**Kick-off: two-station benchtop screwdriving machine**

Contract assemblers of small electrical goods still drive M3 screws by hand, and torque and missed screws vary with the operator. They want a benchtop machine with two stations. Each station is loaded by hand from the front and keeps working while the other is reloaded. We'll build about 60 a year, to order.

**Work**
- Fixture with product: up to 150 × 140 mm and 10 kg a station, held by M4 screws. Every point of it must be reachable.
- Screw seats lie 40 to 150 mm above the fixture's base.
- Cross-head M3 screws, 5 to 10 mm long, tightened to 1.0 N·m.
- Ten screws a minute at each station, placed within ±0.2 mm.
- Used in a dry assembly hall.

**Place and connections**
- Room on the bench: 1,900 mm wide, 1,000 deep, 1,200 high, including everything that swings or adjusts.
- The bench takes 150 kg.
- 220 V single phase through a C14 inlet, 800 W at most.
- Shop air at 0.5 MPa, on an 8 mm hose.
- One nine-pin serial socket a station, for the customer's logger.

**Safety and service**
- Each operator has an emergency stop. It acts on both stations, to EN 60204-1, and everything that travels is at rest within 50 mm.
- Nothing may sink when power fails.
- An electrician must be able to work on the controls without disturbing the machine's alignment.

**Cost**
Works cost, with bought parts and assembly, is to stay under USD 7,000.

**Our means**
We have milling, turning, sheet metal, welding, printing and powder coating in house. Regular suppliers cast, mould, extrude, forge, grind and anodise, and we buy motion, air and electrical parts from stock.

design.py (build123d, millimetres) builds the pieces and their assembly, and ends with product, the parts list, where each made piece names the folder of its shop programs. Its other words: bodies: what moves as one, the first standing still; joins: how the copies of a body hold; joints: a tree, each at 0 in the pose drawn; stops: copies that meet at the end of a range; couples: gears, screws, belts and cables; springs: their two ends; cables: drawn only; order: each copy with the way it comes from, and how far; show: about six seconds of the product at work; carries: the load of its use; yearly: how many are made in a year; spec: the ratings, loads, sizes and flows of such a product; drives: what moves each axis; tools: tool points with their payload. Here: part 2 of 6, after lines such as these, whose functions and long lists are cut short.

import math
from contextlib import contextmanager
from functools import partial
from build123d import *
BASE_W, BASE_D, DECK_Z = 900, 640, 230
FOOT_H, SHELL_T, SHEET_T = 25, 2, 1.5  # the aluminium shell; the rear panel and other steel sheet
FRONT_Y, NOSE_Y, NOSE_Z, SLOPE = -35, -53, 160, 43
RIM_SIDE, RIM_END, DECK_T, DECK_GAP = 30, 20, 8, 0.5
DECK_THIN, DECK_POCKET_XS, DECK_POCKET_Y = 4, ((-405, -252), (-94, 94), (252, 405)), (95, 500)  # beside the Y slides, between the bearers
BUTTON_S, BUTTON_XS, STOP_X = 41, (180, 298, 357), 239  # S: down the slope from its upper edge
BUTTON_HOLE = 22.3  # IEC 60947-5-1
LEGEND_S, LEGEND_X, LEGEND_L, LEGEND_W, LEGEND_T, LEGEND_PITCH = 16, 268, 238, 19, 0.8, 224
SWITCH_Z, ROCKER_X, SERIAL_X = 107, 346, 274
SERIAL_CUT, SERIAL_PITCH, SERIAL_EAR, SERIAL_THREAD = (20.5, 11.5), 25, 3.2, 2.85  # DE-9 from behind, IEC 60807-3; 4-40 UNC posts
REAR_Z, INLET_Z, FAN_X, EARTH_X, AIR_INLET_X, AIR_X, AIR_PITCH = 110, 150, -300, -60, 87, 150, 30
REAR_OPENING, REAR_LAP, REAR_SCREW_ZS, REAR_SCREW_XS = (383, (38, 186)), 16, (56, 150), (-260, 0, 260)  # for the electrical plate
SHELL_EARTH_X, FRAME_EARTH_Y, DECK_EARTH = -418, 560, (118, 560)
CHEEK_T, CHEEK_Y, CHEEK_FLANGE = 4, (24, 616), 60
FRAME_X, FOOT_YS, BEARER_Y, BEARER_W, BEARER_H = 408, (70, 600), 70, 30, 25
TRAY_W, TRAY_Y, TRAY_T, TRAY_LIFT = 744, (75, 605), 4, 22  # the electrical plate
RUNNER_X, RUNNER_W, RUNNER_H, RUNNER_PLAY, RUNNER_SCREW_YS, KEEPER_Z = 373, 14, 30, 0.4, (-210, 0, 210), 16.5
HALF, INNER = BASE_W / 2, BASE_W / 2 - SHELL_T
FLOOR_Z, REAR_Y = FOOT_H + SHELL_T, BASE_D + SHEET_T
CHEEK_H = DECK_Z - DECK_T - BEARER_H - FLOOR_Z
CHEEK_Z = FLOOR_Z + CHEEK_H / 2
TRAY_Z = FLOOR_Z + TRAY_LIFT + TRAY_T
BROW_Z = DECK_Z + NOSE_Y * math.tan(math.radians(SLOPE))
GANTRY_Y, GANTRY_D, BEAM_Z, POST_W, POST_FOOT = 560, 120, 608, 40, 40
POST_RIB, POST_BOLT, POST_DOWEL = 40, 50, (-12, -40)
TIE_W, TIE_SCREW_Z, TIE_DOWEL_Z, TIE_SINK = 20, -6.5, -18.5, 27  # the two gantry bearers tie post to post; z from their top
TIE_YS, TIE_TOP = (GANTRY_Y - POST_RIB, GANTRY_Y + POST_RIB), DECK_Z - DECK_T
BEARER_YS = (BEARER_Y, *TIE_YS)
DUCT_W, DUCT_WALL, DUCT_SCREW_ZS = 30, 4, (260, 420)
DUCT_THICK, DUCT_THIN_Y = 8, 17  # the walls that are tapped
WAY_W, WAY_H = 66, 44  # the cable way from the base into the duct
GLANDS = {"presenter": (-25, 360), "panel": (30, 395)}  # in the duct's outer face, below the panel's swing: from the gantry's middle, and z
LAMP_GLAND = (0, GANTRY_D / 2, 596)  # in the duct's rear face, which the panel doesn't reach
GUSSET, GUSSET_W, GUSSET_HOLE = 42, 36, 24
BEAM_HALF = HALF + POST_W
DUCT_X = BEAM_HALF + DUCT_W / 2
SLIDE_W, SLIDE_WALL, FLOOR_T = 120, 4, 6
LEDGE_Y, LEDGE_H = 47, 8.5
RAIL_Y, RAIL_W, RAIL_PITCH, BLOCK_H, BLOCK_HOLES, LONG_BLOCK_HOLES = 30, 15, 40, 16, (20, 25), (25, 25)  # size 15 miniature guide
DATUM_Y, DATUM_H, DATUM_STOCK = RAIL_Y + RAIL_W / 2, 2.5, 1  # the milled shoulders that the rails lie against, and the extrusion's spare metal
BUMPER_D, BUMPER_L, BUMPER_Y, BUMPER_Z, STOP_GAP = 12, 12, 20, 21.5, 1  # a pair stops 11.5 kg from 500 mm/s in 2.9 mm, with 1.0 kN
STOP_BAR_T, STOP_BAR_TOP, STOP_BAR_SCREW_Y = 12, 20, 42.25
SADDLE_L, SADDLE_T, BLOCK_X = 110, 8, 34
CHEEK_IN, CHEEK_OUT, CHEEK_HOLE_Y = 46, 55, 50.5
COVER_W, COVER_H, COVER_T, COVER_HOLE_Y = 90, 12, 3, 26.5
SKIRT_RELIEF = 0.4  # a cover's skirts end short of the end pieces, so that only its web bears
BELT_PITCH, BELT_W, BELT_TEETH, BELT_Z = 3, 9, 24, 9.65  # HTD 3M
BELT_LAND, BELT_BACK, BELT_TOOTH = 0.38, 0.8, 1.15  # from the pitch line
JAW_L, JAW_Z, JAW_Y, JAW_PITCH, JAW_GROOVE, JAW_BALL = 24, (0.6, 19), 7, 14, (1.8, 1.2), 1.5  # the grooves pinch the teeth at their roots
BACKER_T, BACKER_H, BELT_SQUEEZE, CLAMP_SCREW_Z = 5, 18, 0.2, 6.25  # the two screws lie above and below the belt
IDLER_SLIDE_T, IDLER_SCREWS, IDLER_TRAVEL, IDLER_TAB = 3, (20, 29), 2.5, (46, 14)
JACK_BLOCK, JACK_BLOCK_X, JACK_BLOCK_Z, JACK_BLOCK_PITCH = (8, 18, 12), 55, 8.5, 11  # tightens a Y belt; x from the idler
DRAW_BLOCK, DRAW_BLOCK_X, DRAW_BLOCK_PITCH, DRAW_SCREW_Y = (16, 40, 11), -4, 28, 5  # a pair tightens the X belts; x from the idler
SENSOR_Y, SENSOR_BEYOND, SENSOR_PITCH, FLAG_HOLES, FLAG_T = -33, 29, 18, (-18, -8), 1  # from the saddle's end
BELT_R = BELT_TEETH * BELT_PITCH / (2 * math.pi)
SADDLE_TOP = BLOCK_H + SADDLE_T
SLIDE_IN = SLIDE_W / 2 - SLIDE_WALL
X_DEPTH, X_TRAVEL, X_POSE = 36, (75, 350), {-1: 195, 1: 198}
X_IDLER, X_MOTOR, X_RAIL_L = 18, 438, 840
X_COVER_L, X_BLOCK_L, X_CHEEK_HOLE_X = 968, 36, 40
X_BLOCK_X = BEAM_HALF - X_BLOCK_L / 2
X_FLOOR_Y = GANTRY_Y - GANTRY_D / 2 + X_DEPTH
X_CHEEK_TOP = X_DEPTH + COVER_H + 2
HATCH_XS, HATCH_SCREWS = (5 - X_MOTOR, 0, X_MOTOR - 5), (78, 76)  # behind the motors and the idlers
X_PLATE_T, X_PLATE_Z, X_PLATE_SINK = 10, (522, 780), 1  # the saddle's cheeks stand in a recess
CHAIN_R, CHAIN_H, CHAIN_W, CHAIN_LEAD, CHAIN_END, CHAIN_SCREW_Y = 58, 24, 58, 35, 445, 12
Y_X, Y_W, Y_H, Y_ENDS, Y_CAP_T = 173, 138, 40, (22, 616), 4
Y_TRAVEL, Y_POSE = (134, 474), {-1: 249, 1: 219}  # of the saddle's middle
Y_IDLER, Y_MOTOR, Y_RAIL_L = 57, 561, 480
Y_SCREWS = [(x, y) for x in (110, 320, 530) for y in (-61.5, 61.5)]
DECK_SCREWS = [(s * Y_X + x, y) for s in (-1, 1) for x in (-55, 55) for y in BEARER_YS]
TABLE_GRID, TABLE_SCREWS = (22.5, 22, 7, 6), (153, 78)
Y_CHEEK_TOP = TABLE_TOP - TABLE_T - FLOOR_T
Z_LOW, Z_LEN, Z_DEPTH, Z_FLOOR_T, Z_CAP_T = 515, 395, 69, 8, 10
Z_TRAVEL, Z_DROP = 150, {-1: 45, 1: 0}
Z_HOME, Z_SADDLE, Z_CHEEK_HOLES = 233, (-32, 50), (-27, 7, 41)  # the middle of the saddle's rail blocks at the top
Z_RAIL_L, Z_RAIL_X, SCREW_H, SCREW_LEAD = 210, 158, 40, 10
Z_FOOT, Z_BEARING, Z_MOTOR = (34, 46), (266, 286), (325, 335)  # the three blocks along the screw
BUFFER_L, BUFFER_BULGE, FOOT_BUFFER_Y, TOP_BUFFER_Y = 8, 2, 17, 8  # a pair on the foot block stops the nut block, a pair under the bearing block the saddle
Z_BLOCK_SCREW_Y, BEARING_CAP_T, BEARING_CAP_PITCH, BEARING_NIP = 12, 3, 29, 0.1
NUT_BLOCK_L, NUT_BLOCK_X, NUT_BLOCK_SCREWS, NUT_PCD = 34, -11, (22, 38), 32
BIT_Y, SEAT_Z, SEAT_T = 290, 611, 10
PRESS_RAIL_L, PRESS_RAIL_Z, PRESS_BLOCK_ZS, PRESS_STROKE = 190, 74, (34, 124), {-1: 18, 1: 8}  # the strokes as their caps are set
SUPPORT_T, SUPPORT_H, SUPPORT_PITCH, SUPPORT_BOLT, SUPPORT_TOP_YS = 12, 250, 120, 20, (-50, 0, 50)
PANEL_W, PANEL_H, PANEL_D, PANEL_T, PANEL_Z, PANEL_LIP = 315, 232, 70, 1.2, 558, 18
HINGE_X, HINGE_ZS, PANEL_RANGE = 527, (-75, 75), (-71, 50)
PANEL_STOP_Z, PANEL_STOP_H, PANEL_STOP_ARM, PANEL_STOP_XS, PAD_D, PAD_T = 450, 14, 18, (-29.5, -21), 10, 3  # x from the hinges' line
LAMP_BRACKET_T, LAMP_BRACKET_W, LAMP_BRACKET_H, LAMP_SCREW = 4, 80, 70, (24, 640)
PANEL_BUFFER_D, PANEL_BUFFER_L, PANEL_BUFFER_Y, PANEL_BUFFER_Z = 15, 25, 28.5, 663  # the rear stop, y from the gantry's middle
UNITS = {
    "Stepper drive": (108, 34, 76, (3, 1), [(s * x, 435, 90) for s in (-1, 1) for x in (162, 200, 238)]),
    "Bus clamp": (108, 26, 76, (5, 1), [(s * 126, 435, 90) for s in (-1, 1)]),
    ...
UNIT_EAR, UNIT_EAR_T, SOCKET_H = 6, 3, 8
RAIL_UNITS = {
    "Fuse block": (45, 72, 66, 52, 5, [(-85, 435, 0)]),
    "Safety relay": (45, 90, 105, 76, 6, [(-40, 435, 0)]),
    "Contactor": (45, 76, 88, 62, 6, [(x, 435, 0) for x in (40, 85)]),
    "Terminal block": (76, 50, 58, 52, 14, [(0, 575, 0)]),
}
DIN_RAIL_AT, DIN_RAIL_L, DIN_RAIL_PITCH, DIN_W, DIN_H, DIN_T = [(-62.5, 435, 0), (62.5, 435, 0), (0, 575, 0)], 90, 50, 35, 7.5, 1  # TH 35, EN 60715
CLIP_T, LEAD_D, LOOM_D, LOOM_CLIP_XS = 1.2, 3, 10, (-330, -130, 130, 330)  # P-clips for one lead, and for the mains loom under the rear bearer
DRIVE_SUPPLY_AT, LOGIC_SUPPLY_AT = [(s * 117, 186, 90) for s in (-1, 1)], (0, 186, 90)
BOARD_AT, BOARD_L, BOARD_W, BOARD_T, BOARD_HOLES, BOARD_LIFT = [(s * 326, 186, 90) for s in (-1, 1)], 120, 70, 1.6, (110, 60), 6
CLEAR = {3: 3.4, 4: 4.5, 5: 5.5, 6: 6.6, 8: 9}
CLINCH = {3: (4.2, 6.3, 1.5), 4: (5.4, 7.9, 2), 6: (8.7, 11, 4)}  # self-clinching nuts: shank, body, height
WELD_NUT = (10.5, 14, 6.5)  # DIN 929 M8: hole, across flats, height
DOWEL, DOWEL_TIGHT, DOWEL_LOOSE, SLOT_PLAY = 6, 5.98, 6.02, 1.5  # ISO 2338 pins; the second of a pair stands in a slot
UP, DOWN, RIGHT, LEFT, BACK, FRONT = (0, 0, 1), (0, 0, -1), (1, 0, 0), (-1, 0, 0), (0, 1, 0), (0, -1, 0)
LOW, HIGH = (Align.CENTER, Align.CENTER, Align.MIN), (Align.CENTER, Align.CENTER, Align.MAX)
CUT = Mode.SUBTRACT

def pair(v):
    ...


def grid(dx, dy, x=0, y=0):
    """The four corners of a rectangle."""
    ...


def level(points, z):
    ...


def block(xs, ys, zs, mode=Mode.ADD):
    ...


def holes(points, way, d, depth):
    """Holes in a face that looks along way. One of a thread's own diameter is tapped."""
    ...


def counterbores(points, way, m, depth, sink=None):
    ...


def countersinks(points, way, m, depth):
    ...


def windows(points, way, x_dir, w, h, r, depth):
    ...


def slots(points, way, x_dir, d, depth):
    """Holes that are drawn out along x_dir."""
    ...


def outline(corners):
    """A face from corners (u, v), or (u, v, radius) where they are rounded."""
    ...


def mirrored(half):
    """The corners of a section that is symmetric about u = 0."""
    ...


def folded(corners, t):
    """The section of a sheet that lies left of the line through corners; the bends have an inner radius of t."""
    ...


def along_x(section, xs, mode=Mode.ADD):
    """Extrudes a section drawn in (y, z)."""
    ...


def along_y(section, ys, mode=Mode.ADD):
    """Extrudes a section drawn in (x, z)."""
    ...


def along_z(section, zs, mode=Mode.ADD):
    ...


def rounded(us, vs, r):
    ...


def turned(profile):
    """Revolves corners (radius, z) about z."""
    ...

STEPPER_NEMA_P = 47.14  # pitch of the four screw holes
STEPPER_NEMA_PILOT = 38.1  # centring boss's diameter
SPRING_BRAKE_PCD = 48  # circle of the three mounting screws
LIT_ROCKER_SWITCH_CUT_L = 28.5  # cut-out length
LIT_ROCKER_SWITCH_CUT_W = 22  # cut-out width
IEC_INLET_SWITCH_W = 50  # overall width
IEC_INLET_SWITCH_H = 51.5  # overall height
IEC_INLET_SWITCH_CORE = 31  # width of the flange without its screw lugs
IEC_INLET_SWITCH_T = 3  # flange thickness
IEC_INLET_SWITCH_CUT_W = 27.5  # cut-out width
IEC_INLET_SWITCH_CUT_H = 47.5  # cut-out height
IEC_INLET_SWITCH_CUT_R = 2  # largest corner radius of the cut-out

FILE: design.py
IEC_INLET_SWITCH_SCREWS = [-20, 20]  # screws from the middle, along x; none if it snaps in
IEC_INLET_SWITCH_SCREW = 3.4  # screw hole, countersunk for M3
IEC_INLET_SWITCH_CLIPS = []  # sides with a snap, -1 and 1; none if it is screwed
IEC_INLET_SWITCH_PANEL = 5  # panel thickness (snap-in: exact, screwed: the most)
IEC_INLET_SWITCH_INLET_Y = -13.5  # middle of the inlet from the middle of the cut-out
IEC_INLET_SWITCH_FUSE_Y = [0.3]  # middle of the fuse drawer; none without a fuse
IEC_INLET_SWITCH_SWITCH_Y = 14  # middle of the switch
IEC_INLET_SWITCH_TILT = 9  # the rocker's tilt to either side
IEC_INLET_SWITCH_BEHIND = 24  # depth of the body behind the panel's outside
IEC_INLET_SWITCH_TAB = 4.8  # tab width, 0.8 thick
IEC_INLET_SWITCH_TAB_L = 8  # tab length


def make_iec_inlet_switch_inlet():
    floor = IEC_INLET_SWITCH_T - 16.5  # the pins stand on it
    with BuildPart() as inlet:
        with BuildSketch():
            RectangleRounded(IEC_INLET_SWITCH_CORE, IEC_INLET_SWITCH_H, 2)
            for x in IEC_INLET_SWITCH_SCREWS:
                with Locations((x, 0)):
                    Circle(IEC_INLET_SWITCH_W / 2 - abs(x))
            make_hull()
        extrude(amount=IEC_INLET_SWITCH_T)
        with BuildSketch():
            RectangleRounded(IEC_INLET_SWITCH_CUT_W - 0.4, IEC_INLET_SWITCH_CUT_H - 0.4, IEC_INLET_SWITCH_CUT_R + 0.3)
        extrude(amount=-IEC_INLET_SWITCH_BEHIND)
        with BuildSketch(Plane.XY.offset(IEC_INLET_SWITCH_T)):
            with Locations((0, IEC_INLET_SWITCH_INLET_Y)):
                Polygon((-12.3, -8.3), (12.3, -8.3), (12.3, 3.3), (7.3, 8.3), (-7.3, 8.3), (-12.3, 3.3), align=None)
        extrude(amount=-16.5, mode=Mode.SUBTRACT)
        with Locations((-7, IEC_INLET_SWITCH_INLET_Y - 2, floor - 0.5), (7, IEC_INLET_SWITCH_INLET_Y - 2, floor - 0.5), (0, IEC_INLET_SWITCH_INLET_Y + 2, floor - 0.5)):
            Box(2, 4, 15.5, align=(Align.CENTER, Align.CENTER, Align.MIN))
        with Locations((-7, IEC_INLET_SWITCH_INLET_Y - 2, -IEC_INLET_SWITCH_BEHIND), (7, IEC_INLET_SWITCH_INLET_Y - 2, -IEC_INLET_SWITCH_BEHIND), (0, IEC_INLET_SWITCH_INLET_Y + 2, -IEC_INLET_SWITCH_BEHIND), *[(x, IEC_INLET_SWITCH_SWITCH_Y + y, -IEC_INLET_SWITCH_BEHIND) for x in (-4, 4) for y in (-3.5, 3.5)]):
            Box(0.8, IEC_INLET_SWITCH_TAB, 2 * IEC_INLET_SWITCH_TAB_L)
        with Locations((0, IEC_INLET_SWITCH_SWITCH_Y, IEC_INLET_SWITCH_T)):
            Box(19.2, 13, 18, mode=Mode.SUBTRACT)  # the rocker's well
        for x in IEC_INLET_SWITCH_SCREWS:
            with Locations((x, 0, IEC_INLET_SWITCH_T)):
                CounterSinkHole(IEC_INLET_SWITCH_SCREW / 2, 3.2)
        for side in IEC_INLET_SWITCH_CLIPS:  # snaps that spring out behind the panel
            with BuildSketch(Plane.XZ):
                Polygon((side * (IEC_INLET_SWITCH_CUT_W / 2 - 0.5), -IEC_INLET_SWITCH_PANEL - 0.1), (side * (IEC_INLET_SWITCH_CUT_W / 2 + 1), -IEC_INLET_SWITCH_PANEL - 0.1), (side * (IEC_INLET_SWITCH_CUT_W / 2 - 0.5), -IEC_INLET_SWITCH_PANEL - 7), align=None)
            extrude(amount=4, both=True)
        for y in IEC_INLET_SWITCH_FUSE_Y:
            with BuildSketch(Plane.XY.offset(IEC_INLET_SWITCH_T)):
                with Locations((0, y)):
                    Rectangle(24, 8)
                    Rectangle(23, 7, mode=Mode.SUBTRACT)
                with Locations((0, y - 3)):
                    Rectangle(7, 2)  # notch to pull the drawer out
            extrude(amount=-1.5, mode=Mode.SUBTRACT)
    return inlet.part


def make_iec_inlet_switch_rocker():
    with BuildPart() as rocker:
        with BuildSketch(Plane.XZ):
            Polygon((-8.8, 3.2), (0, 1.8), (8.8, 3.2), (8.2, -3), (-8.2, -3), align=None)
        extrude(amount=6.3, both=True)
    return rocker.part.moved(Location((0, IEC_INLET_SWITCH_SWITCH_Y, IEC_INLET_SWITCH_T - 1), (0, -IEC_INLET_SWITCH_TILT, 0)))


TORQUE_HINGE_L = 50  # length along the pin
TORQUE_HINGE_W = 50  # width, open flat
TORQUE_HINGE_T = 6  # leaf thickness
TORQUE_HINGE_K = 13  # barrel diameter
TORQUE_HINGE_PIN = 6  # pin diameter
TORQUE_HINGE_HAND = 1  # 1 left: the fixed leaf at the left, seen from the front with the longer barrel at the bottom; -1 right
TORQUE_HINGE_SPLIT = 31.0  # length of the fixed leaf's barrel
TORQUE_HINGE_PX = 30  # screw pitch across the pin
TORQUE_HINGE_PY = 30  # screw pitch along the pin
TORQUE_HINGE_HOLE = 5.3  # screw hole
TORQUE_HINGE_SINK = 10.6  # countersink diameter


def torque_hinge_helper(side, low, high):
    """A leaf whose barrel reaches from low to high along the pin."""
    inner = TORQUE_HINGE_K / 2 + 0.3
    with BuildPart() as leaf:
        with Locations((side * (TORQUE_HINGE_W / 2 + inner) / 2, 0, TORQUE_HINGE_T / 2)):
            Box(TORQUE_HINGE_W / 2 - inner, TORQUE_HINGE_L, TORQUE_HINGE_T)
        fillet(leaf.edges().filter_by(Axis.Z).sort_by(lambda e: side * e.center().X)[-2:], 3)
        chamfer(leaf.faces().sort_by(Axis.Z)[-1].edges().sort_by(lambda e: side * e.center().X)[1:], 0.6)
        with Locations((side * (inner + 0.1) / 2, (low + high) / 2, TORQUE_HINGE_T / 2)):
            Box(inner + 0.1, high - low, TORQUE_HINGE_T)
        with Locations(Location((0, (low + high) / 2, TORQUE_HINGE_K / 2), (90, 0, 0))):
            Cylinder(TORQUE_HINGE_K / 2, high - low)
            Cylinder(TORQUE_HINGE_PIN / 2 + 0.02, high - low, mode=Mode.SUBTRACT)
        with Locations((side * TORQUE_HINGE_PX / 2, -TORQUE_HINGE_PY / 2, TORQUE_HINGE_T), (side * TORQUE_HINGE_PX / 2, TORQUE_HINGE_PY / 2, TORQUE_HINGE_T)):
            CounterSinkHole(TORQUE_HINGE_HOLE / 2, TORQUE_HINGE_SINK / 2, counter_sink_angle=90)
    return leaf.part


def make_torque_hinge_fixed_leaf():
    return torque_hinge_helper(-TORQUE_HINGE_HAND, -TORQUE_HINGE_L / 2, TORQUE_HINGE_SPLIT - TORQUE_HINGE_L / 2)


def make_torque_hinge_moving_leaf():
    return torque_hinge_helper(TORQUE_HINGE_HAND, TORQUE_HINGE_SPLIT - TORQUE_HINGE_L / 2 + 0.2, TORQUE_HINGE_L / 2)


def make_torque_hinge_pin():
    with BuildPart() as pin:
        with Locations(Location((0, 0, TORQUE_HINGE_K / 2), (90, 0, 0))):
            Cylinder(TORQUE_HINGE_PIN / 2, TORQUE_HINGE_L - 1)  # held in the fixed leaf; the moving one rubs on it
    return pin.part


FAN_S = 80  # side of the square frame
FAN_T = 25  # depth of the frame
FAN_P = 71.5  # pitch of the four screw holes
FAN_HOLE = 4.3  # screw hole
FAN_FL = 4  # thickness of each of the two flanges
FAN_BORE = 76.4  # air duct's inner diameter
FAN_HUB = 35  # rotor hub's diameter
FAN_BLADES = 7  # blades
FAN_ARMS = 4  # struts that hold the motor
FAN_ARM = 3  # depth of the struts
FAN_WIRE = 1.4  # lead's outer diameter


def make_fan_frame():
    with BuildPart() as frame:
        with BuildSketch(Plane.XY, Plane.XY.offset(FAN_T - FAN_FL)):
            RectangleRounded(FAN_S, FAN_S, (FAN_S - FAN_P) * 0.42)
        extrude(amount=FAN_FL)
        with Locations((0, 0, FAN_T / 2)):
            Cylinder(FAN_S / 2 - 0.2, FAN_T)
            Cylinder(FAN_BORE / 2, FAN_T, mode=Mode.SUBTRACT)
        with Locations((0, 0, FAN_ARM / 2)):
            Cylinder(FAN_HUB / 2, FAN_ARM)  # motor's base, with the circuit board inside
        reach = (FAN_BORE + 1 - FAN_HUB) / 2 + 1
        for k in range(FAN_ARMS):
            with Locations(Location((0, 0, 0), (0, 0, 360 / FAN_ARMS * k - 90)) * Location((FAN_HUB / 2 - 1 + reach / 2, 0, FAN_ARM / 2))):
                Box(reach, 2 * FAN_WIRE + 1.4, FAN_ARM)
        with Locations(*[(x, y, FAN_T / 2) for x in (-FAN_P / 2, FAN_P / 2) for y in (-FAN_P / 2, FAN_P / 2)]):
            Cylinder(FAN_HOLE / 2, FAN_T, mode=Mode.SUBTRACT)
        with Locations((0, -FAN_HUB / 2 + 1 - FAN_S / 2, FAN_WIRE / 2)):
            Box(2 * FAN_WIRE + 0.1, FAN_S, FAN_WIRE + 0.1, mode=Mode.SUBTRACT)  # the leads' channel, out through the flange
    return frame.part


def make_fan_rotor():
    low, high = FAN_ARM + 0.4, FAN_T - 0.5
    tall, tip = high - low - 0.8, FAN_BORE / 2 - 0.012 * FAN_S - 0.1
    with BuildPart() as blade:
        for r, lean in ((FAN_HUB / 2 - 0.6, 48), (tip + 2, 28)):
            c, s = math.cos(math.radians(lean)), math.sin(math.radians(lean))
            half = tall / s / 2 * 0.94
            with BuildSketch(Plane((r, 0, (low + high) / 2), (0, c, s), (1, 0, 0))):
                with BuildLine():
                    ThreePointArc((-half, 0), (0, half * 0.14 + 0.5 + FAN_S / 150), (half, 0))
                    ThreePointArc((half, 0), (0, half * 0.14), (-half, 0))
                make_face()
        loft()
        with Locations((0, 0, (low + high) / 2)):
            Cylinder(tip, high - low, mode=Mode.INTERSECT)
    with BuildPart() as rotor:
        with Locations((0, 0, (low + high) / 2)):
            Cylinder(FAN_HUB / 2, high - low)
        fillet(rotor.edges().group_by(Axis.Z)[-1], FAN_HUB * 0.04)
        for k in range(FAN_BLADES):
            add(blade.part.rotate(Axis.Z, 360 / FAN_BLADES * k))
    return rotor.part


def make_fan_leads():
    start, end = -FAN_HUB / 2 + 0.9, -FAN_S / 2 - 12  # the first 12 mm of about 300
    with BuildPart() as leads:
        with Locations(*[Location((x, (start + end) / 2, FAN_WIRE / 2), (90, 0, 0)) for x in (-FAN_WIRE / 2, FAN_WIRE / 2)]):
            Cylinder(FAN_WIRE / 2 - 0.02, start - end)
    return leads.part


SUPPLY_L = 215  # length
SUPPLY_W = 115  # width
SUPPLY_H = 30  # height
SUPPLY_HOLES = [[-75.0, -25.0], [-75.0, 25.0], [75.0, -25.0], [75.0, 25.0]]  # threaded holes in the base, x and y
SUPPLY_THREAD = 4  # their thread
SUPPLY_SCREW_IN = 4  # how deep a screw may enter the base
SUPPLY_ENDS = 9  # screw terminals
SUPPLY_PITCH = 9.5  # terminals, centre to centre
SUPPLY_STEP = 17  # length of the terminals' end
SUPPLY_VENTS = [14, 12]  # ventilation holes along and across
SUPPLY_VENT_X = 26.5  # middle of the ventilation holes
SUPPLY_FAN = [60]  # fan diameter; none if it cools by itself


def make_power_supply():
    edge = SUPPLY_L / 2 - SUPPLY_STEP  # the cover ends here, the terminals begin
    side = -SUPPLY_W / 2 + 3 + SUPPLY_ENDS * SUPPLY_PITCH / 2  # middle of the terminals
    low = Align.CENTER, Align.CENTER, Align.MIN
    with BuildPart() as supply:
        with Locations((-SUPPLY_STEP / 2, 0, 0)):
            Box(SUPPLY_L - SUPPLY_STEP, SUPPLY_W, SUPPLY_H, align=low)
        Box(SUPPLY_L, SUPPLY_W, 1.5, align=low)
        with Locations((edge + SUPPLY_STEP / 2 - 1, side, 0)):
            Box(SUPPLY_STEP - 2, SUPPLY_ENDS * SUPPLY_PITCH + 1.5, SUPPLY_H - 13, align=low)
        with Locations(*[(edge + SUPPLY_STEP / 2 - 1, side + (k - SUPPLY_ENDS / 2) * SUPPLY_PITCH, 0) for k in range(SUPPLY_ENDS + 1)]):
            Box(SUPPLY_STEP - 2, 1.5, SUPPLY_H - 5, align=low)
        with Locations(*[(edge + SUPPLY_STEP / 2, side + (k + 0.5 - SUPPLY_ENDS / 2) * SUPPLY_PITCH, SUPPLY_H - 13) for k in range(SUPPLY_ENDS)]):
            Cylinder(SUPPLY_PITCH * 0.35, 2.5, align=low)  # terminal screws
        with Locations(*[(edge + SUPPLY_STEP / 2, side + (k + 0.5 - SUPPLY_ENDS / 2) * SUPPLY_PITCH, SUPPLY_H - 10.5) for k in range(SUPPLY_ENDS)]):
            Box(SUPPLY_PITCH * 0.6, 1, 1.6, mode=Mode.SUBTRACT)
        with Locations(Location((edge, SUPPLY_W / 2 - 5, SUPPLY_H / 2), (0, 90, 0))):
            Cylinder(2.5, 4, align=low)  # trims the output voltage
        with Locations((SUPPLY_VENT_X, 0, SUPPLY_H)):
            with GridLocations(8, 8, *SUPPLY_VENTS):
                Cylinder(2.5, 2, mode=Mode.SUBTRACT)
        for fan in SUPPLY_FAN:
            with BuildSketch(Plane.XY.offset(SUPPLY_H)):
                with Locations((-SUPPLY_L / 2 + fan / 2 + 8, 0)):
                    for r in (1, 0.78, 0.56):
                        Circle(r * fan / 2)
                        Circle(r * fan / 2 - 4, mode=Mode.SUBTRACT)
                    Rectangle(fan, 3, mode=Mode.SUBTRACT)
                    Rectangle(3, fan, mode=Mode.SUBTRACT)
            extrude(amount=-1, mode=Mode.SUBTRACT)
        with Locations(*[(x, y, 0) for x, y in SUPPLY_HOLES]):
            Cylinder(SUPPLY_THREAD / 2, SUPPLY_SCREW_IN, align=low, mode=Mode.SUBTRACT)
    return supply.part


RUBBER_FOOT_STUD_D = 40  # diameter at the product
RUBBER_FOOT_STUD_D2 = 33.6  # diameter at the floor
RUBBER_FOOT_STUD_H = 25  # height of the foot, without the stud
RUBBER_FOOT_STUD_STUD = 8  # stud thread: M
RUBBER_FOOT_STUD_L = 23  # stud length
RUBBER_FOOT_STUD_PLATE = 2  # plate thickness


def make_rubber_foot_stud_stud():
    with BuildPart() as stud:
        with Locations((0, 0, RUBBER_FOOT_STUD_L / 2)):
            Cylinder(RUBBER_FOOT_STUD_STUD / 2, RUBBER_FOOT_STUD_L)
        chamfer(stud.edges().group_by(Axis.Z)[-1], RUBBER_FOOT_STUD_STUD * 0.1)
        with Locations((0, 0, -RUBBER_FOOT_STUD_PLATE / 2)):
            Cylinder(RUBBER_FOOT_STUD_D / 2 - 1, RUBBER_FOOT_STUD_PLATE)
    return stud.part


def make_rubber_foot_stud_foot():
    with BuildPart() as foot:
        with Locations((0, 0, -RUBBER_FOOT_STUD_H / 2)):
            Cone(RUBBER_FOOT_STUD_D2 / 2, RUBBER_FOOT_STUD_D / 2, RUBBER_FOOT_STUD_H)
        fillet(foot.edges().group_by(Axis.Z)[0], 0.06 * RUBBER_FOOT_STUD_D)
        with Locations((0, 0, -RUBBER_FOOT_STUD_PLATE / 2)):
            Cylinder(RUBBER_FOOT_STUD_D / 2 - 1, RUBBER_FOOT_STUD_PLATE, mode=Mode.SUBTRACT)  # rubber reaches round the plate's edge
    return foot.part


RUBBER_GROMMET_HOLE = 16  # hole in the panel
RUBBER_GROMMET_T = 1.5  # panel thickness
RUBBER_GROMMET_BORE = 12  # bore, for the cable
RUBBER_GROMMET_OD = 21  # flange diameter
RUBBER_GROMMET_F = 2  # flange thickness, each side
RUBBER_GROMMET_H = 5.5  # height over all
RUBBER_GROMMET_SKIN = 0  # skin that closes the bore at the outer face, 0 if open


def make_rubber_grommet_grommet():
    with BuildPart() as grommet:
        with Locations((0, 0, RUBBER_GROMMET_F / 2), (0, 0, -RUBBER_GROMMET_T - RUBBER_GROMMET_F / 2)):
            Cylinder(RUBBER_GROMMET_OD / 2, RUBBER_GROMMET_F)
        fillet(grommet.edges(), 0.4 * RUBBER_GROMMET_F)
        with Locations((0, 0, -RUBBER_GROMMET_T / 2)):
            Cylinder(RUBBER_GROMMET_HOLE / 2, RUBBER_GROMMET_T)  # the groove that the panel sits in
        with Locations((0, 0, RUBBER_GROMMET_F - RUBBER_GROMMET_SKIN)):
            Cylinder(RUBBER_GROMMET_BORE / 2, RUBBER_GROMMET_H - RUBBER_GROMMET_SKIN, align=(Align.CENTER, Align.CENTER, Align.MAX), mode=Mode.SUBTRACT)
        rims = grommet.edges().filter_by(GeomType.CIRCLE).filter_by(lambda e: abs(e.radius - RUBBER_GROMMET_BORE / 2) < 0.01).sort_by(Axis.Z)
        fillet(rims[:1] if RUBBER_GROMMET_SKIN else rims, 0.2 * RUBBER_GROMMET_F)
    return grommet.part


# ================================================================ Hole patterns that two pieces share
def rail_holes(length, middle=0, pitch=RAIL_PITCH):
    count = int((length - 12) // pitch) + 1
    return [middle + (k - (count - 1) / 2) * pitch for k in range(count)]


SADDLE_HOLES = [p for x in pair(BLOCK_X) for y in pair(RAIL_Y) for p in grid(*BLOCK_HOLES, x, y)]
Z_SADDLE_HOLES = [p for y in pair(RAIL_Y) for p in grid(*LONG_BLOCK_HOLES, 0, y)]


def motor_holes(x=0, y=0):
    return grid(STEPPER_NEMA_P, STEPPER_NEMA_P, x, y)  # NEMA 23


def sensor_holes(x):
    return [(x + dx, SENSOR_Y) for dx in pair(SENSOR_PITCH / 2)]


def beyond(ends, half):
    """The middles of two stops that stand just beyond a saddle's ends at the ends of its travel."""
    return ends[0] - STOP_GAP - half, ends[1] + STOP_GAP + half


def clip_reach(d):
    """From a P-clip's cable to its screw."""
    return 8 + d / 2


def belt_ends(travel):
    return travel[0] - SADDLE_L / 2, travel[1] + SADDLE_L / 2


def spot(place, point):
    """A point of a unit, in the frame that the unit is placed in."""
    return tuple((place * Pos(*point)).position)


def on_tray(at, lift=0):
    return Location((at[0], at[1], TRAY_Z + lift), (0, 0, at[2]))


def unit_holes(name):
    return [(x, 0) for x in pair(UNITS[name][0] / 2 + UNIT_EAR)]


def unit_sockets(name):
    length, width, height, (along, across), _ = UNITS[name]
    rows = {1: (0,), 2: pair(width / 2 - 9), 3: (9 - width / 2, 0, width / 2 - 9)}[across]
    return [((k - (along - 1) / 2) * length / along, y, height + SOCKET_H) for y in rows for k in range(along)]


def rail_terminals(name):
    """The front row, then the rear row."""
    width, length, _, z, poles, _ = RAIL_UNITS[name]
    return [((k - (poles - 1) / 2) * width / poles, y, z) for y in pair(length / 2 - 5) for k in range(poles)]


CONSOLE = Location((0, 0, DECK_Z), (SLOPE, 0, 0))  # z stands on the slope, -y runs down it
LEGEND_HOLES = [(s * LEGEND_X + x, -LEGEND_S) for s in (-1, 1) for x in pair(LEGEND_PITCH / 2)]
POST_BOLTS = grid(2 * POST_RIB, 2 * POST_BOLT, GANTRY_Y, CHEEK_Z)  # (y, z)
SUPPORT_BOLTS = grid(SUPPORT_PITCH, 2 * SUPPORT_BOLT, BIT_Y, CHEEK_Z)
POST_TOP = BEAM_Z - SLIDE_W / 2
REAR_SCREWS = [(x, z) for x in pair(REAR_OPENING[0] + REAR_LAP / 2) for z in REAR_SCREW_ZS] + [(x, REAR_OPENING[1][1] + REAR_LAP / 2) for x in REAR_SCREW_XS]  # (x, z)
AIR_SCREWS = [(AIR_X + x, REAR_Z + 45) for x in pair(AIR_PITCH / 2)]
Z_ENDS = (Z_HOME - Z_TRAVEL + Z_SADDLE[0], Z_HOME + Z_SADDLE[1])
FOOT_BUFFERS = [(y, SADDLE_TOP + BUFFER_BULGE + BUMPER_D / 2 - SCREW_H, Z_FOOT[1] - Z_FOOT[0]) for y in pair(FOOT_BUFFER_Y)]
TOP_BUFFERS = [(y, BLOCK_H + SADDLE_T / 2 - SCREW_H, 0) for y in pair(TOP_BUFFER_Y)]
Y_STOPS, X_STOP = beyond(belt_ends(Y_TRAVEL), BUMPER_L + STOP_BAR_T / 2), beyond(belt_ends(X_TRAVEL), BUMPER_L + STOP_BAR_T / 2)[1]
X_STOPS = (-X_STOP, 0, X_STOP)  # both heads share the one in the middle
JACK_BLOCK_HOLES = [(JACK_BLOCK_X, y) for y in pair(JACK_BLOCK_PITCH / 2)]
DRAW_BLOCK_HOLES = [(DRAW_BLOCK_X, y) for y in pair(DRAW_BLOCK_PITCH / 2)]
RUNNER_SCREWS = [(x, sum(TRAY_Y) / 2 + y) for x in pair(RUNNER_X) for y in RUNNER_SCREW_YS]
Z_BLOCK_SCREWS = [(sum(b) / 2, y) for b in (Z_FOOT, Z_BEARING, Z_MOTOR) for y in pair(Z_BLOCK_SCREW_Y)]
NUT_HOLES = grid(NUT_PCD / math.sqrt(2), NUT_PCD / math.sqrt(2))
HINGE_HOLES = [z + dz for z in HINGE_ZS for dz in pair(TORQUE_HINGE_PY / 2)]
HINGE_HOLE_Y = PANEL_D - TORQUE_HINGE_K / 2 - TORQUE_HINGE_PX / 2
BRAKE_HOLES = [(SPRING_BRAKE_PCD / 2 * math.cos(math.radians(a)), SPRING_BRAKE_PCD / 2 * math.sin(math.radians(a))) for a in (90, 210, 330)]
PRESS_BLOCK_HOLES = [p for z in PRESS_BLOCK_ZS for p in grid(*BLOCK_HOLES[::-1], 0, z)]  # (x, z)
Z_PLATE_HOLES = [(x, Z_LOW + Z_HOME + z - SEAT_Z) for x in pair(CHEEK_HOLE_Y) for z in Z_CHEEK_HOLES]


# ================================================================ Base
def make_base_pan():
    """Floor, lower front and rear wall with its rim."""
    front, rear = FRONT_Y, BASE_D
    with BuildPart() as pan:
        along_x(folded([(front, NOSE_Z), (front, FOOT_H), (rear, FOOT_H), (rear, DECK_Z), (rear - RIM_END, DECK_Z)], SHELL_T), pair(INNER))
        holes([(x, y, FOOT_H) for x in pair(FRAME_X) for y in FOOT_YS], DOWN, CLEAR[8], SHELL_T)
        holes(level(RUNNER_SCREWS, FOOT_H), DOWN, CLEAR[4], SHELL_T)
        windows([(x, front, SWITCH_Z) for x in pair(ROCKER_X)], FRONT, RIGHT, LIT_ROCKER_SWITCH_CUT_L, LIT_ROCKER_SWITCH_CUT_W, 0.2, SHELL_T)
        windows([(x, front, SWITCH_Z) for x in pair(SERIAL_X)], FRONT, RIGHT, *SERIAL_CUT, 3, SHELL_T)
        windows([(x, front, SWITCH_Z) for x in pair(SERIAL_X)], FRONT, RIGHT, SERIAL_PITCH + SERIAL_EAR, SERIAL_EAR, SERIAL_EAR, SHELL_T)
        # Unplugged at its rear edge, the electrical plate slides out through the rear wall
        along_y(rounded(pair(REAR_OPENING[0]), REAR_OPENING[1], 3), (rear - SHELL_T, rear), CUT)
        holes([(x, rear, z) for x, z in REAR_SCREWS], BACK, CLINCH[4][0], SHELL_T)
        holes([(SHELL_EARTH_X, rear, REAR_Z)], BACK, CLEAR[4], SHELL_T)
    return pan.part


def make_rear_panel():
    """Carries inlet, earth stud, air unit and fan"""
    half, (low, high) = REAR_OPENING
    with BuildPart() as panel:
        along_y(rounded(pair(half + REAR_LAP), (low - 6, high + REAR_LAP), 4), (BASE_D, REAR_Y))
        windows([(0, REAR_Y, INLET_Z)], BACK, RIGHT, IEC_INLET_SWITCH_CUT_W, IEC_INLET_SWITCH_CUT_H, 1, SHELL_T)  # IEC 60320 C14
        holes([(x, REAR_Y, INLET_Z) for x in IEC_INLET_SWITCH_SCREWS], BACK, CLEAR[3], SHELL_T)
        holes([(x, REAR_Y, z) for x, z in [*REAR_SCREWS, *AIR_SCREWS, *grid(FAN_P, FAN_P, FAN_X, REAR_Z), (EARTH_X, REAR_Z)]], BACK, CLEAR[4], SHELL_T)
        holes([(AIR_INLET_X, REAR_Y, REAR_Z)], BACK, RUBBER_GROMMET_HOLE, SHELL_T)
        windows([(x + 8 * k, REAR_Y, REAR_Z) for x in pair(FAN_X) for k in range(-3, 4)], BACK, RIGHT, 5, 62, 2.5, SHELL_T)
    return panel.part


def make_console():
    slope, way = partial(spot, CONSOLE), tuple(CONSOLE.z_axis.direction)
    with BuildPart() as console:
        along_x(folded([(RIM_END, DECK_Z), (0, DECK_Z), (NOSE_Y, BROW_Z), (NOSE_Y, NOSE_Z), (FRONT_Y + SHELL_T, NOSE_Z)], SHELL_T), pair(INNER))
        holes([slope((s * x, -BUTTON_S, 0)) for s in (-1, 1) for x in (*BUTTON_XS, STOP_X)], way, BUTTON_HOLE, SHELL_T)
        holes([slope(p) for p in level(LEGEND_HOLES, 0)], way, CLEAR[3], SHELL_T)
    return console.part


def make_side(side):
    """A side wall with its rim; side is 1 on the right and -1 on the left. The outer face lies on x = 0."""
    t, bend = SHELL_T, 2 * SHELL_T
    rim = (RIM_END + 0.2, BASE_D - RIM_END - 0.2)
    with BuildPart() as wall:
        along_x(outline([(FRONT_Y, FOOT_H, bend), (BASE_D, FOOT_H, bend), (BASE_D, DECK_Z, bend), (0, DECK_Z, bend),
                         (NOSE_Y, BROW_Z, bend), (NOSE_Y, NOSE_Z, bend), (FRONT_Y, NOSE_Z)]), (-t, 0))
        block((-t, 0), rim, (DECK_Z - bend - t, DECK_Z), CUT)
        windows([(0, y, DECK_Z) for y in (rim[0] - t / 2, rim[1] + t / 2)], RIGHT, BACK, t, 2 * (bend + t), t / 2, t)  # bend reliefs
        along_y(folded([(0, DECK_Z - bend - t), (0, DECK_Z), (-RIM_SIDE, DECK_Z)], t), rim)
        holes([(0, *p) for p in POST_BOLTS], RIGHT, CLEAR[8], t)
        holes([(0, *p) for p in SUPPORT_BOLTS], RIGHT, CLEAR[6], t)
        windows([(0, GANTRY_Y, CHEEK_Z)], RIGHT, BACK, WAY_W + 4, WAY_H + 4, 10, t)
        windows([(0, y, TIE_TOP - BEARER_H / 2) for y in TIE_YS], RIGHT, BACK, TIE_W + 3, BEARER_H + 1.6, 1, t)  # behind the post
        if side < 0:
            mirror(about=Plane.YZ, mode=Mode.REPLACE)
    return wall.part


def make_side_right():
    return make_side(1)


def make_side_left():
    return make_side(-1)


def make_frame_cheek():
    """A channel inside each side wall that carries feet, bearers, post and shelf"""
    h = CHEEK_H / 2
    with BuildPart() as cheek:
        along_y(folded([(-CHEEK_FLANGE, -h), (0, -h), (0, h), (-CHEEK_FLANGE, h)], CHEEK_T), CHEEK_Y)
        for z, way in ((h, UP), (-h, DOWN)):
            holes([(FRAME_X - INNER, y, z) for y in sorted({*FOOT_YS, *BEARER_YS})], way, WELD_NUT[0], CHEEK_T)
            holes([(FRAME_X - INNER, FRAME_EARTH_Y, z)], way, 4, CHEEK_T)
        holes([(0, y, z - CHEEK_Z) for y, z in POST_BOLTS], RIGHT, CLEAR[8], CHEEK_T)
        holes([(0, y, z - CHEEK_Z) for y, z in SUPPORT_BOLTS], RIGHT, CLINCH[6][0], CHEEK_T)
        windows([(0, GANTRY_Y, 0)], RIGHT, BACK, WAY_W + 4, WAY_H + 4, 10, CHEEK_T)
        windows([(0, 125, 0)], RIGHT, BACK, 150, 110, 20, CHEEK_T)
        windows([(0, 430, 0)], RIGHT, BACK, 110, 110, 20, CHEEK_T)
        windows([(0, BIT_Y, 0)], RIGHT, BACK, 80, 110, 20, CHEEK_T)
    return cheek.part


def bearer_holes():
    counterbores([(x, 0, 0) for x in pair(FRAME_X)], UP, 8, BEARER_H)
    holes([(x, 0, 0) for x, y in DECK_SCREWS if y == BEARER_Y], UP, 6, BEARER_H)


def make_bearer():
    """Carries the deck's front from cheek to cheek"""
    with BuildPart() as bearer:
        block(pair(HALF - RIM_SIDE - 1), pair(BEARER_W / 2), (-BEARER_H, 0))
        bearer_holes()
    return bearer.part

def make_gantry_bearer():
    """The machine's datum: it passes through the side walls, and both posts and both Y beds are dowelled to it"""
    with BuildPart() as bearer:
        block(pair(HALF), pair(TIE_W / 2), (-BEARER_H, 0))
        bearer_holes()
        holes([(x, 0, 0) for x in pair(Y_X)], UP, DOWEL_TIGHT, 8)
        holes([(x, 0, -BEARER_H) for x in LOOM_CLIP_XS], DOWN, 4, 10)
        for x, way in ((-HALF, LEFT), (HALF, RIGHT)):
            holes([(x, 0, TIE_SCREW_Z)], way, 6, 17)
            holes([(x, 0, TIE_DOWEL_Z)], way, DOWEL_LOOSE, 8)
    return bearer.part


def make_deck():
    with BuildPart() as deck:
        along_z(rounded(pair(HALF - RIM_SIDE - DECK_GAP), (RIM_END + DECK_GAP, BASE_D - RIM_END - DECK_GAP), 2), (-DECK_T, 0))
        for xs in DECK_POCKET_XS:  # milled from below, to save weight
            along_z(rounded(xs, DECK_POCKET_Y, 8), (-DECK_T, -DECK_THIN), CUT)
        # All its holes lie under the Y slides
        countersinks(level(DECK_SCREWS, 0), UP, 6, DECK_T)
        holes([(c - y, x, 0) for c in pair(Y_X) for x, y in Y_SCREWS] + [(*DECK_EARTH, 0)], UP, 4, DECK_T)
        windows([(c, GANTRY_Y, 0) for c in pair(Y_X)], UP, RIGHT, DOWEL + 4, 2 * POST_RIB + DOWEL + 4, DOWEL, DECK_T)  # the Y beds' dowels pass freely
        windows([(c, Y_MOTOR, 0) for c in pair(Y_X)], UP, RIGHT, 92, 60, 8, DECK_T)
    return deck.part


def tray_holes():
    """For the units that are screwed down from above."""
    return [spot(on_tray(at), (x, y, 0))[:2] for name in UNITS for at in UNITS[name][4] for x, y in unit_holes(name)]


DIN_RAIL_HOLES = [(x + dx, y) for x, y, _ in DIN_RAIL_AT for dx in pair(DIN_RAIL_PITCH / 2)]


def make_electrical_plate():
    """A drawer in two runners."""
    with BuildPart() as plate:
        along_z(rounded(pair(TRAY_W / 2), TRAY_Y, 1.5), (-TRAY_T, 0))
        holes(level(tray_holes() + DIN_RAIL_HOLES, 0), UP, 4, TRAY_T)
        holes([(*spot(on_tray(at), (*p, 0))[:2], 0) for at in (*DRIVE_SUPPLY_AT, LOGIC_SUPPLY_AT) for p in SUPPLY_HOLES], UP, CLEAR[4], TRAY_T)
        holes([(*spot(on_tray(at), (*p, 0))[:2], 0) for at in BOARD_AT for p in grid(*BOARD_HOLES)], UP, 3, TRAY_T)
    return plate.part


RUNNER_L, RUNNER_GROOVE = TRAY_Y[1] - TRAY_Y[0], (TRAY_W / 2 + RUNNER_PLAY - RUNNER_X, TRAY_T + RUNNER_PLAY)  # x of its floor; its width


def make_runner():
    """Its groove looks along -x, and holds the plate level and 11 above the sill."""
    with BuildPart() as runner:
        block(pair(RUNNER_W / 2), pair(RUNNER_L / 2), (0, RUNNER_H))
        block((-RUNNER_W / 2, RUNNER_GROOVE[0]), pair(RUNNER_L / 2), (TRAY_LIFT, TRAY_LIFT + RUNNER_GROOVE[1]), CUT)
        holes([(0, y, 0) for y in RUNNER_SCREW_YS], DOWN, 4, 15)
        for y, way in ((-RUNNER_L / 2, FRONT), (RUNNER_L / 2, BACK)):
            holes([(0, y, KEEPER_Z)], way, 4, 15)
    return runner.part


def make_interface_board():
    """Switches brake, valves and lamps for one station"""
    with BuildPart() as board:
        block(pair(BOARD_L / 2), pair(BOARD_W / 2), (0, BOARD_T))
        holes(level(grid(*BOARD_HOLES), BOARD_T), UP, 3.2, BOARD_T)
    return board.part


def make_legend_plate():
    with BuildPart() as plate:
        along_z(rounded(pair(LEGEND_L / 2), pair(LEGEND_W / 2), 2), (0, LEGEND_T))
        holes([(x, 0, LEGEND_T) for x in pair(LEGEND_PITCH / 2)], UP, CLEAR[3], LEGEND_T)
    return plate.part


# ================================================================ Gantry
def post_section():
    wall, rib, w, d = 3, 7, POST_W / 2, GANTRY_D / 2
    with BuildSketch() as section:
        add(rounded(pair(w), pair(d), 1.5))
        for ys in (pair(POST_RIB - rib), (POST_RIB + rib, d - wall), (wall - d, -POST_RIB - rib)):
            add(rounded(pair(w - wall), ys, 2), mode=CUT)
    return section.sketch


def make_post():
    """Its inner face looks along -x."""
    w = POST_W / 2
    with BuildPart() as post:
        along_z(post_section(), (POST_FOOT, POST_TOP))
        holes([(-w, y - GANTRY_Y, z) for y, z in POST_BOLTS], LEFT, 8, 22)
        holes([(-w, y, POST_TOP - GUSSET_HOLE) for y in pair(POST_RIB)], LEFT, 6, 15)
        holes([(w, y, z) for y in pair(POST_RIB) for z in DUCT_SCREW_ZS], RIGHT, 6, 16)
        holes([(0, y, POST_TOP) for y in pair(POST_RIB)], UP, 8, 18)
        holes([(*POST_DOWEL, POST_TOP)], UP, DOWEL_TIGHT, 8)
        holes([(-w, y, TIE_TOP + TIE_DOWEL_Z) for y in pair(POST_RIB)], LEFT, DOWEL_TIGHT, 8)
        counterbores([(w, y, TIE_TOP + TIE_SCREW_Z) for y in pair(POST_RIB)], RIGHT, 6, POST_W, TIE_SINK)
        windows([(w, 0, CHEEK_Z)], RIGHT, BACK, WAY_W, WAY_H, 8, POST_W)
    return post.part


def duct_section(side):
    w, d, thick = DUCT_W / 2, GANTRY_D / 2 - DUCT_THICK, DUCT_W / 2 - DUCT_THICK
    half = [(DUCT_WALL - w, d), (w - DUCT_WALL, d), (w - DUCT_WALL, d - 5), (thick, d - 5), (thick, DUCT_THIN_Y), (w - DUCT_WALL, DUCT_THIN_Y - 4)]
    with BuildSketch() as section:
        add(rounded(pair(w), pair(GANTRY_D / 2), 1))
        add(outline([(side * x, y, 1) for x, y in half] + [(side * x, -y, 1) for x, y in half[::-1]]), mode=CUT)
    return section.sketch


def make_duct(side):
    """A hollow section on the post's outer face: it hides the cables and carries panel and lamp."""
    w, out, inward = side * DUCT_W / 2, (side, 0, 0), (-side, 0, 0)
    with BuildPart() as duct:
        along_z(duct_section(side), (POST_FOOT, BEAM_Z + SLIDE_W / 2))
        screws = [(y, z) for y in pair(POST_RIB) for z in DUCT_SCREW_ZS]
        holes([(-w, *p) for p in screws], inward, CLEAR[6], DUCT_WALL)
        holes([(w, *p) for p in screws], out, 11, DUCT_THICK)  # for screw and key
        windows([(-w, 0, CHEEK_Z)], inward, BACK, WAY_W, WAY_H, 8, DUCT_WALL)
        windows([(-w, 0, BEAM_Z)], inward, BACK, WAY_W, 90, 8, DUCT_WALL)
        holes([(w, *p) for p in GLANDS.values()], out, 12, DUCT_THICK)  # M12 x 1.5, EN 60423
        holes([LAMP_GLAND], BACK, 12, DUCT_THICK)
        holes([(w, PANEL_BUFFER_Y, PANEL_BUFFER_Z)], out, 4, DUCT_THICK)
        holes([(w, y, LAMP_SCREW[1]) for y in pair(LAMP_SCREW[0])], out, 5, DUCT_THICK)
        holes([(side * (HINGE_X - TORQUE_HINGE_PX / 2 - DUCT_X), -GANTRY_D / 2, PANEL_Z + z) for z in HINGE_HOLES], FRONT, 5, DUCT_THICK)
        holes([(side * (HINGE_X + x - DUCT_X), -GANTRY_D / 2, PANEL_STOP_Z) for x in PANEL_STOP_XS], FRONT, 3, DUCT_THICK)
    return duct.part


def make_duct_right():
    return make_duct(1)


def make_duct_left():
    return make_duct(-1)


FLOOR = [(LEDGE_Y, LEDGE_H, 0.5), (LEDGE_Y, DATUM_H, 0.5), (DATUM_Y - DATUM_STOCK, DATUM_H), (DATUM_Y - DATUM_STOCK, DATUM_STOCK)]  # as extruded


def channel(depth):
    """The right half of the open front of beam and Z body: wall, ledge and floor."""
    return [(SLIDE_W / 2, depth, 1), (SLIDE_IN, depth, 1), (SLIDE_IN, LEDGE_H, 0.5), *FLOOR]


def rail_seats(ends, xs):
    """One milled face for both rails, between two datum shoulders"""
    block(ends, pair(DATUM_Y), (0, DATUM_H), CUT)
    holes([(x, y, 0) for x in xs for y in pair(RAIL_Y)], UP, 3, Z_FLOOR_T)


def stop_bar_holes(xs):
    return [(x, y) for x in xs for y in pair(STOP_BAR_SCREW_Y)]


def beam_section():
    rear = X_DEPTH - GANTRY_D
    with BuildSketch() as section:
        add(outline(mirrored([(SLIDE_W / 2, rear, 1.5), *channel(X_DEPTH)])))
        add(rounded(pair(SLIDE_IN), (rear + 3, -FLOOR_T), 2), mode=CUT)
    return section.sketch


def belt_seats(motor, travel, turn=1):
    """Seats in a slide's floor for motor and sensor."""
    def at(points):
        return [(turn * x, turn * y, 0) for x, y in points]
    sensor = belt_ends(travel)[1] + SENSOR_BEYOND
    holes(at([(motor, 0)]), UP, STEPPER_NEMA_PILOT + 0.1, FLOOR_T)
    holes(at(motor_holes(motor)), UP, 5, FLOOR_T)
    holes(at(sensor_holes(sensor)), UP, 3, FLOOR_T)
    holes(at([(sensor, SENSOR_Y)]), UP, 6.5, FLOOR_T)


def make_beam():
    """Both X slides: an open channel in front, and behind it a closed chamber for the motors."""
    w, rear = SLIDE_W / 2, X_DEPTH - GANTRY_D
    post_x, middle = HALF + POST_W / 2, X_FLOOR_Y - GANTRY_Y
    dowels, bolts = ({s: [(s * (post_x + x), -w, middle - s * y) for x, y in places] for s in (-1, 1)} for places in ([POST_DOWEL], [(0, y) for y in pair(POST_RIB)]))
    with BuildPart() as beam:
        along_x(beam_section(), pair(BEAM_HALF))
        rail_seats(pair(BEAM_HALF), rail_holes(X_RAIL_L))
        holes(level(stop_bar_holes(X_STOPS), DATUM_H), UP, 4, DATUM_H + FLOOR_T)
        for places, d in ((dowels, DOWEL_LOOSE), (bolts, CLEAR[8])):  # the right post places it, and the left one may stand 1.5 off
            holes(places[1], FRONT, d, SLIDE_WALL)
            slots(places[-1], FRONT, RIGHT, d, SLIDE_WALL)
        for x in HATCH_XS:
            windows([(x, 0, rear)], DOWN, RIGHT, 76, 64, 5, 3)
            holes(level(grid(*HATCH_SCREWS, x), rear), DOWN, 3, 3)
        for s in (-1, 1):
            belt_seats(X_MOTOR, X_TRAVEL, s)
            holes([(s * (X_IDLER + x), y, 0) for x, y in DRAW_BLOCK_HOLES], UP, CLEAR[4] + 2 * IDLER_TRAVEL, FLOOR_T)
            holes([(s * X_BLOCK_X, y, 0) for y in pair(10)], UP, 5, FLOOR_T)
            holes([(s * post_x, w, middle + z) for z in pair(POST_RIB)], BACK, 14, SLIDE_WALL)  # for the bolts and their key
            holes([(s * (HALF - GUSSET_HOLE), -w, middle + POST_RIB)], FRONT, CLEAR[6], SLIDE_WALL)
            holes([(s * (CHAIN_END - 10), w, middle + z) for z in pair(CHAIN_SCREW_Y)], BACK, 4, SLIDE_WALL)
    return beam.part


def make_motor_hatch():
    with BuildPart() as hatch:
        along_z(rounded(pair(HATCH_SCREWS[0] / 2 + 6), pair(HATCH_SCREWS[1] / 2 + 6), 3), (0, SHELL_T))
        holes(level(grid(*HATCH_SCREWS), SHELL_T), UP, CLEAR[3], SHELL_T)
    return hatch.part


def tongue(depth):
    """From the right wall's edge up to the seat of the cover, between its skirts."""
    return [(COVER_W / 2 - 8, depth, 4.5), (COVER_W / 2 - 8, depth + COVER_H - COVER_T, 1)]


def make_beam_end():
    """Closes the channel and carries the cover; it is cut back below for the post's bolt."""
    w, top, (neck, crown) = SLIDE_IN - 0.3, X_DEPTH + COVER_H - COVER_T, tongue(X_DEPTH)
    with BuildPart() as end:
        along_x(outline([(-neck[0], 0, 1), (neck[0], 0, 1), (neck[0], LEDGE_H + 1, 4.5), (w, LEDGE_H + 1, 1), (w, X_DEPTH, 1), neck, *mirrored([crown])]), pair(X_BLOCK_L / 2))
        counterbores([(0, y, top) for y in pair(10)], UP, 5, top, top - 20)
        holes([(0, y, top) for y in pair(COVER_HOLE_Y)], UP, 4, 10)
    return end.part


def cover_section():
    w, top = COVER_W / 2, COVER_H
    return outline(mirrored([(14.4, top), (14.4, top - 0.5), (15.6, top - 0.5), (15.6, top), (w, top, 1.5), (w, SKIRT_RELIEF, 0.5), (w - 2.5, SKIRT_RELIEF, 0.5), (w - 2.5, top - COVER_T, 0.5)]))


def make_cover(length, hole_x):
    with BuildPart() as cover:
        along_x(cover_section(), pair(length / 2))
        holes(level(grid(2 * hole_x, 2 * COVER_HOLE_Y), COVER_H), UP, CLEAR[4], COVER_T)
    return cover.part


def make_x_cover():
    return make_cover(X_COVER_L, X_BLOCK_X)


def make_z_cover():
    return make_cover(Z_LEN + 2 * Z_CAP_T, (Z_LEN + Z_CAP_T) / 2)


# ================================================================ Belt drives
def saddle_section(inner, outer, top):
    return outline(mirrored([(outer, BLOCK_H), (outer, top), (inner, top), (inner, SADDLE_TOP)]))


def saddle_holes(block_holes, end):
    counterbores(level(block_holes, SADDLE_TOP), UP, 3, SADDLE_T)
    holes([(end + x, SENSOR_Y, SADDLE_TOP) for x in FLAG_HOLES], UP, 3, SADDLE_T)


JAW_HOLES, CLAMP_ZS = [(x, JAW_Y) for x in pair(JAW_PITCH / 2)], [BELT_Z + z for z in pair(CLAMP_SCREW_Z)]
JAW_FACE, BACKER_FACE = BELT_R - BELT_LAND, BELT_R + BELT_BACK - BELT_SQUEEZE
JAW_GROOVES = [(k + 0.5) * BELT_PITCH for k in range(-4, 4)]


def jaw_seat():
    """A pocket under the saddle that places the belt clamp."""
    along_z(rounded(pair(JAW_L / 2 + 0.1), (0, 24), 3), (BLOCK_H, JAW_Z[1]), CUT)
    holes(level(JAW_HOLES, SADDLE_TOP), UP, CLEAR[3], SADDLE_T)


def make_x_saddle():
    """Its cheeks pass through the slots beside the cover."""
    top = X_CHEEK_TOP + X_PLATE_SINK
    with BuildPart() as saddle:
        along_x(saddle_section(CHEEK_IN, CHEEK_OUT, top), pair(SADDLE_L / 2))
        saddle_holes(SADDLE_HOLES, SADDLE_L / 2)
        jaw_seat()
        holes(level(grid(2 * X_CHEEK_HOLE_X, 2 * CHEEK_HOLE_Y), top), UP, 4, 14)
    return saddle.part


def make_y_saddle():
    """Its wings pass under the cover's skirts, and its cheeks carry the table."""
    y = TABLE_SCREWS[0] / 2
    with BuildPart() as saddle:
        along_x(saddle_section(y - 6, y + 6, Y_CHEEK_TOP), pair(SADDLE_L / 2))
        saddle_holes(SADDLE_HOLES, SADDLE_L / 2)
        jaw_seat()
        holes(level(grid(*TABLE_SCREWS[::-1]), Y_CHEEK_TOP), UP, 5, 15)
    return saddle.part


def make_belt_jaw():
    """Its round grooves take eight teeth of the belt"""
    (w, deep), r, rear = JAW_GROOVE, JAW_BALL / 2, JAW_Y - 3
    with BuildPart() as jaw:
        block(pair(JAW_L / 2), (rear, JAW_FACE), JAW_Z)
        for x in JAW_GROOVES:
            along_z(rounded((x - w / 2, x + w / 2), (JAW_FACE - deep, JAW_FACE + deep), r), JAW_Z, CUT)
        holes(level(JAW_HOLES, JAW_Z[1]), UP, 3, 8)
        holes([(0, rear, z) for z in CLAMP_ZS], FRONT, 3, JAW_FACE - rear)
    return jaw.part


def make_belt_backer():
    """Two screws draw it toward the jaw, and it squeezes the belt into the grooves"""
    with BuildPart() as backer:
        block(pair(JAW_L / 2 - 0.5), (BACKER_FACE, BACKER_FACE + BACKER_T), (JAW_Z[0], JAW_Z[0] + BACKER_H))
        holes([(0, BACKER_FACE, z) for z in CLAMP_ZS], FRONT, CLEAR[3], BACKER_T)
    return backer.part


def make_stop_bar():
    """Stands on both datum shoulders, bridges rails and wheel, and carries two bumpers for each saddle that it stops"""
    foot, edge, top = DATUM_Y + 0.5, LEDGE_Y - 0.5, BUMPER_Z + BUMPER_D / 2
    with BuildPart() as bar:
        along_x(outline(mirrored([(14, 17, 3), (19, 12, 3), (foot, 12, 3), (foot, DATUM_H), (edge, DATUM_H), (edge, STOP_BAR_TOP, 1),
                                  (BUMPER_Y + 6, STOP_BAR_TOP, 3), (BUMPER_Y + 6, top, 2)])), pair(STOP_BAR_T / 2))
        holes([(STOP_BAR_T / 2, y, BUMPER_Z) for y in pair(BUMPER_Y)], RIGHT, 4, STOP_BAR_T)
        holes(level(stop_bar_holes([0]), STOP_BAR_TOP), UP, CLEAR[4], STOP_BAR_TOP)
    return bar.part


def make_idler_slide():
    """For Y: a jack screw pushes on its tab and tightens the belt, and two screws in its slot then hold it"""
    t, (tab, high) = IDLER_SLIDE_T, IDLER_TAB
    with BuildPart() as slide:
        along_y(folded([(-10, 0), (tab, 0), (tab, high)], t), pair(9))
        holes([(0, 0, t)], UP, DOWEL_TIGHT, t)
        windows([(sum(IDLER_SCREWS) / 2, 0, t)], UP, RIGHT, IDLER_SCREWS[1] - IDLER_SCREWS[0] + 4 + 2 * IDLER_TRAVEL, CLEAR[4], 3, t)
    return slide.part


def make_jack_block():
    t, w, h = JACK_BLOCK
    with BuildPart() as jack:
        block(pair(t / 2), pair(w / 2), (0, h))
        holes([(t / 2, 0, JACK_BLOCK_Z)], RIGHT, 4, t)
        holes([(0, y, h) for _, y in JACK_BLOCK_HOLES], UP, CLEAR[3], h)
    return jack.part


def make_x_idler_slide():
    """Runs between the rails."""
    t = IDLER_SLIDE_T
    with BuildPart() as slide:
        along_z(rounded((-10, 22), pair(RAIL_Y - RAIL_W / 2 - 0.3), 3), (0, t))
        holes([(0, 0, t)], UP, DOWEL_TIGHT, t)
        holes(level(DRAW_BLOCK_HOLES, t), UP, 4, t)
    return slide.part


def make_draw_block():
    """Two screws draw a pair together and tighten both X belts through the beam's middle hatch, with the cover on"""
    t, w, h = DRAW_BLOCK
    with BuildPart() as draw:
        block(pair(t / 2), pair(w / 2), (-h, 0))
        holes([(0, y, 0) for _, y in DRAW_BLOCK_HOLES], UP, CLEAR[4], h)
        for y, d in zip(pair(DRAW_SCREW_Y), (4, CLEAR[4])):
            holes([(t / 2, y, -h / 2)], RIGHT, d, t)
    return draw.part


IDLER_BEARING = (5, 13, 4)  # 695
IDLER_CLIP_Z = BELT_Z + IDLER_BEARING[2]
IDLER_PIN = [(2.7, 0.2), (3.01, 0.5), (3.01, IDLER_SLIDE_T), (5.5, IDLER_SLIDE_T), (5.5, 4.5), (3.7, 4.5),
             (3.7, BELT_Z - IDLER_BEARING[2]), (2.5, BELT_Z - IDLER_BEARING[2]), (2.5, 15.1), (2.2, 15.4)]


def make_idler_pin():
    """Pressed into the idler slide."""
    with BuildPart() as pin:
        turned([(0, IDLER_PIN[0][1]), *IDLER_PIN, (0, IDLER_PIN[-1][1])])
        with Locations((0, 0, IDLER_CLIP_Z)):
            Cylinder(3, 0.8, align=LOW, mode=CUT)
            Cylinder(2, 0.8, align=LOW)
    return pin.part
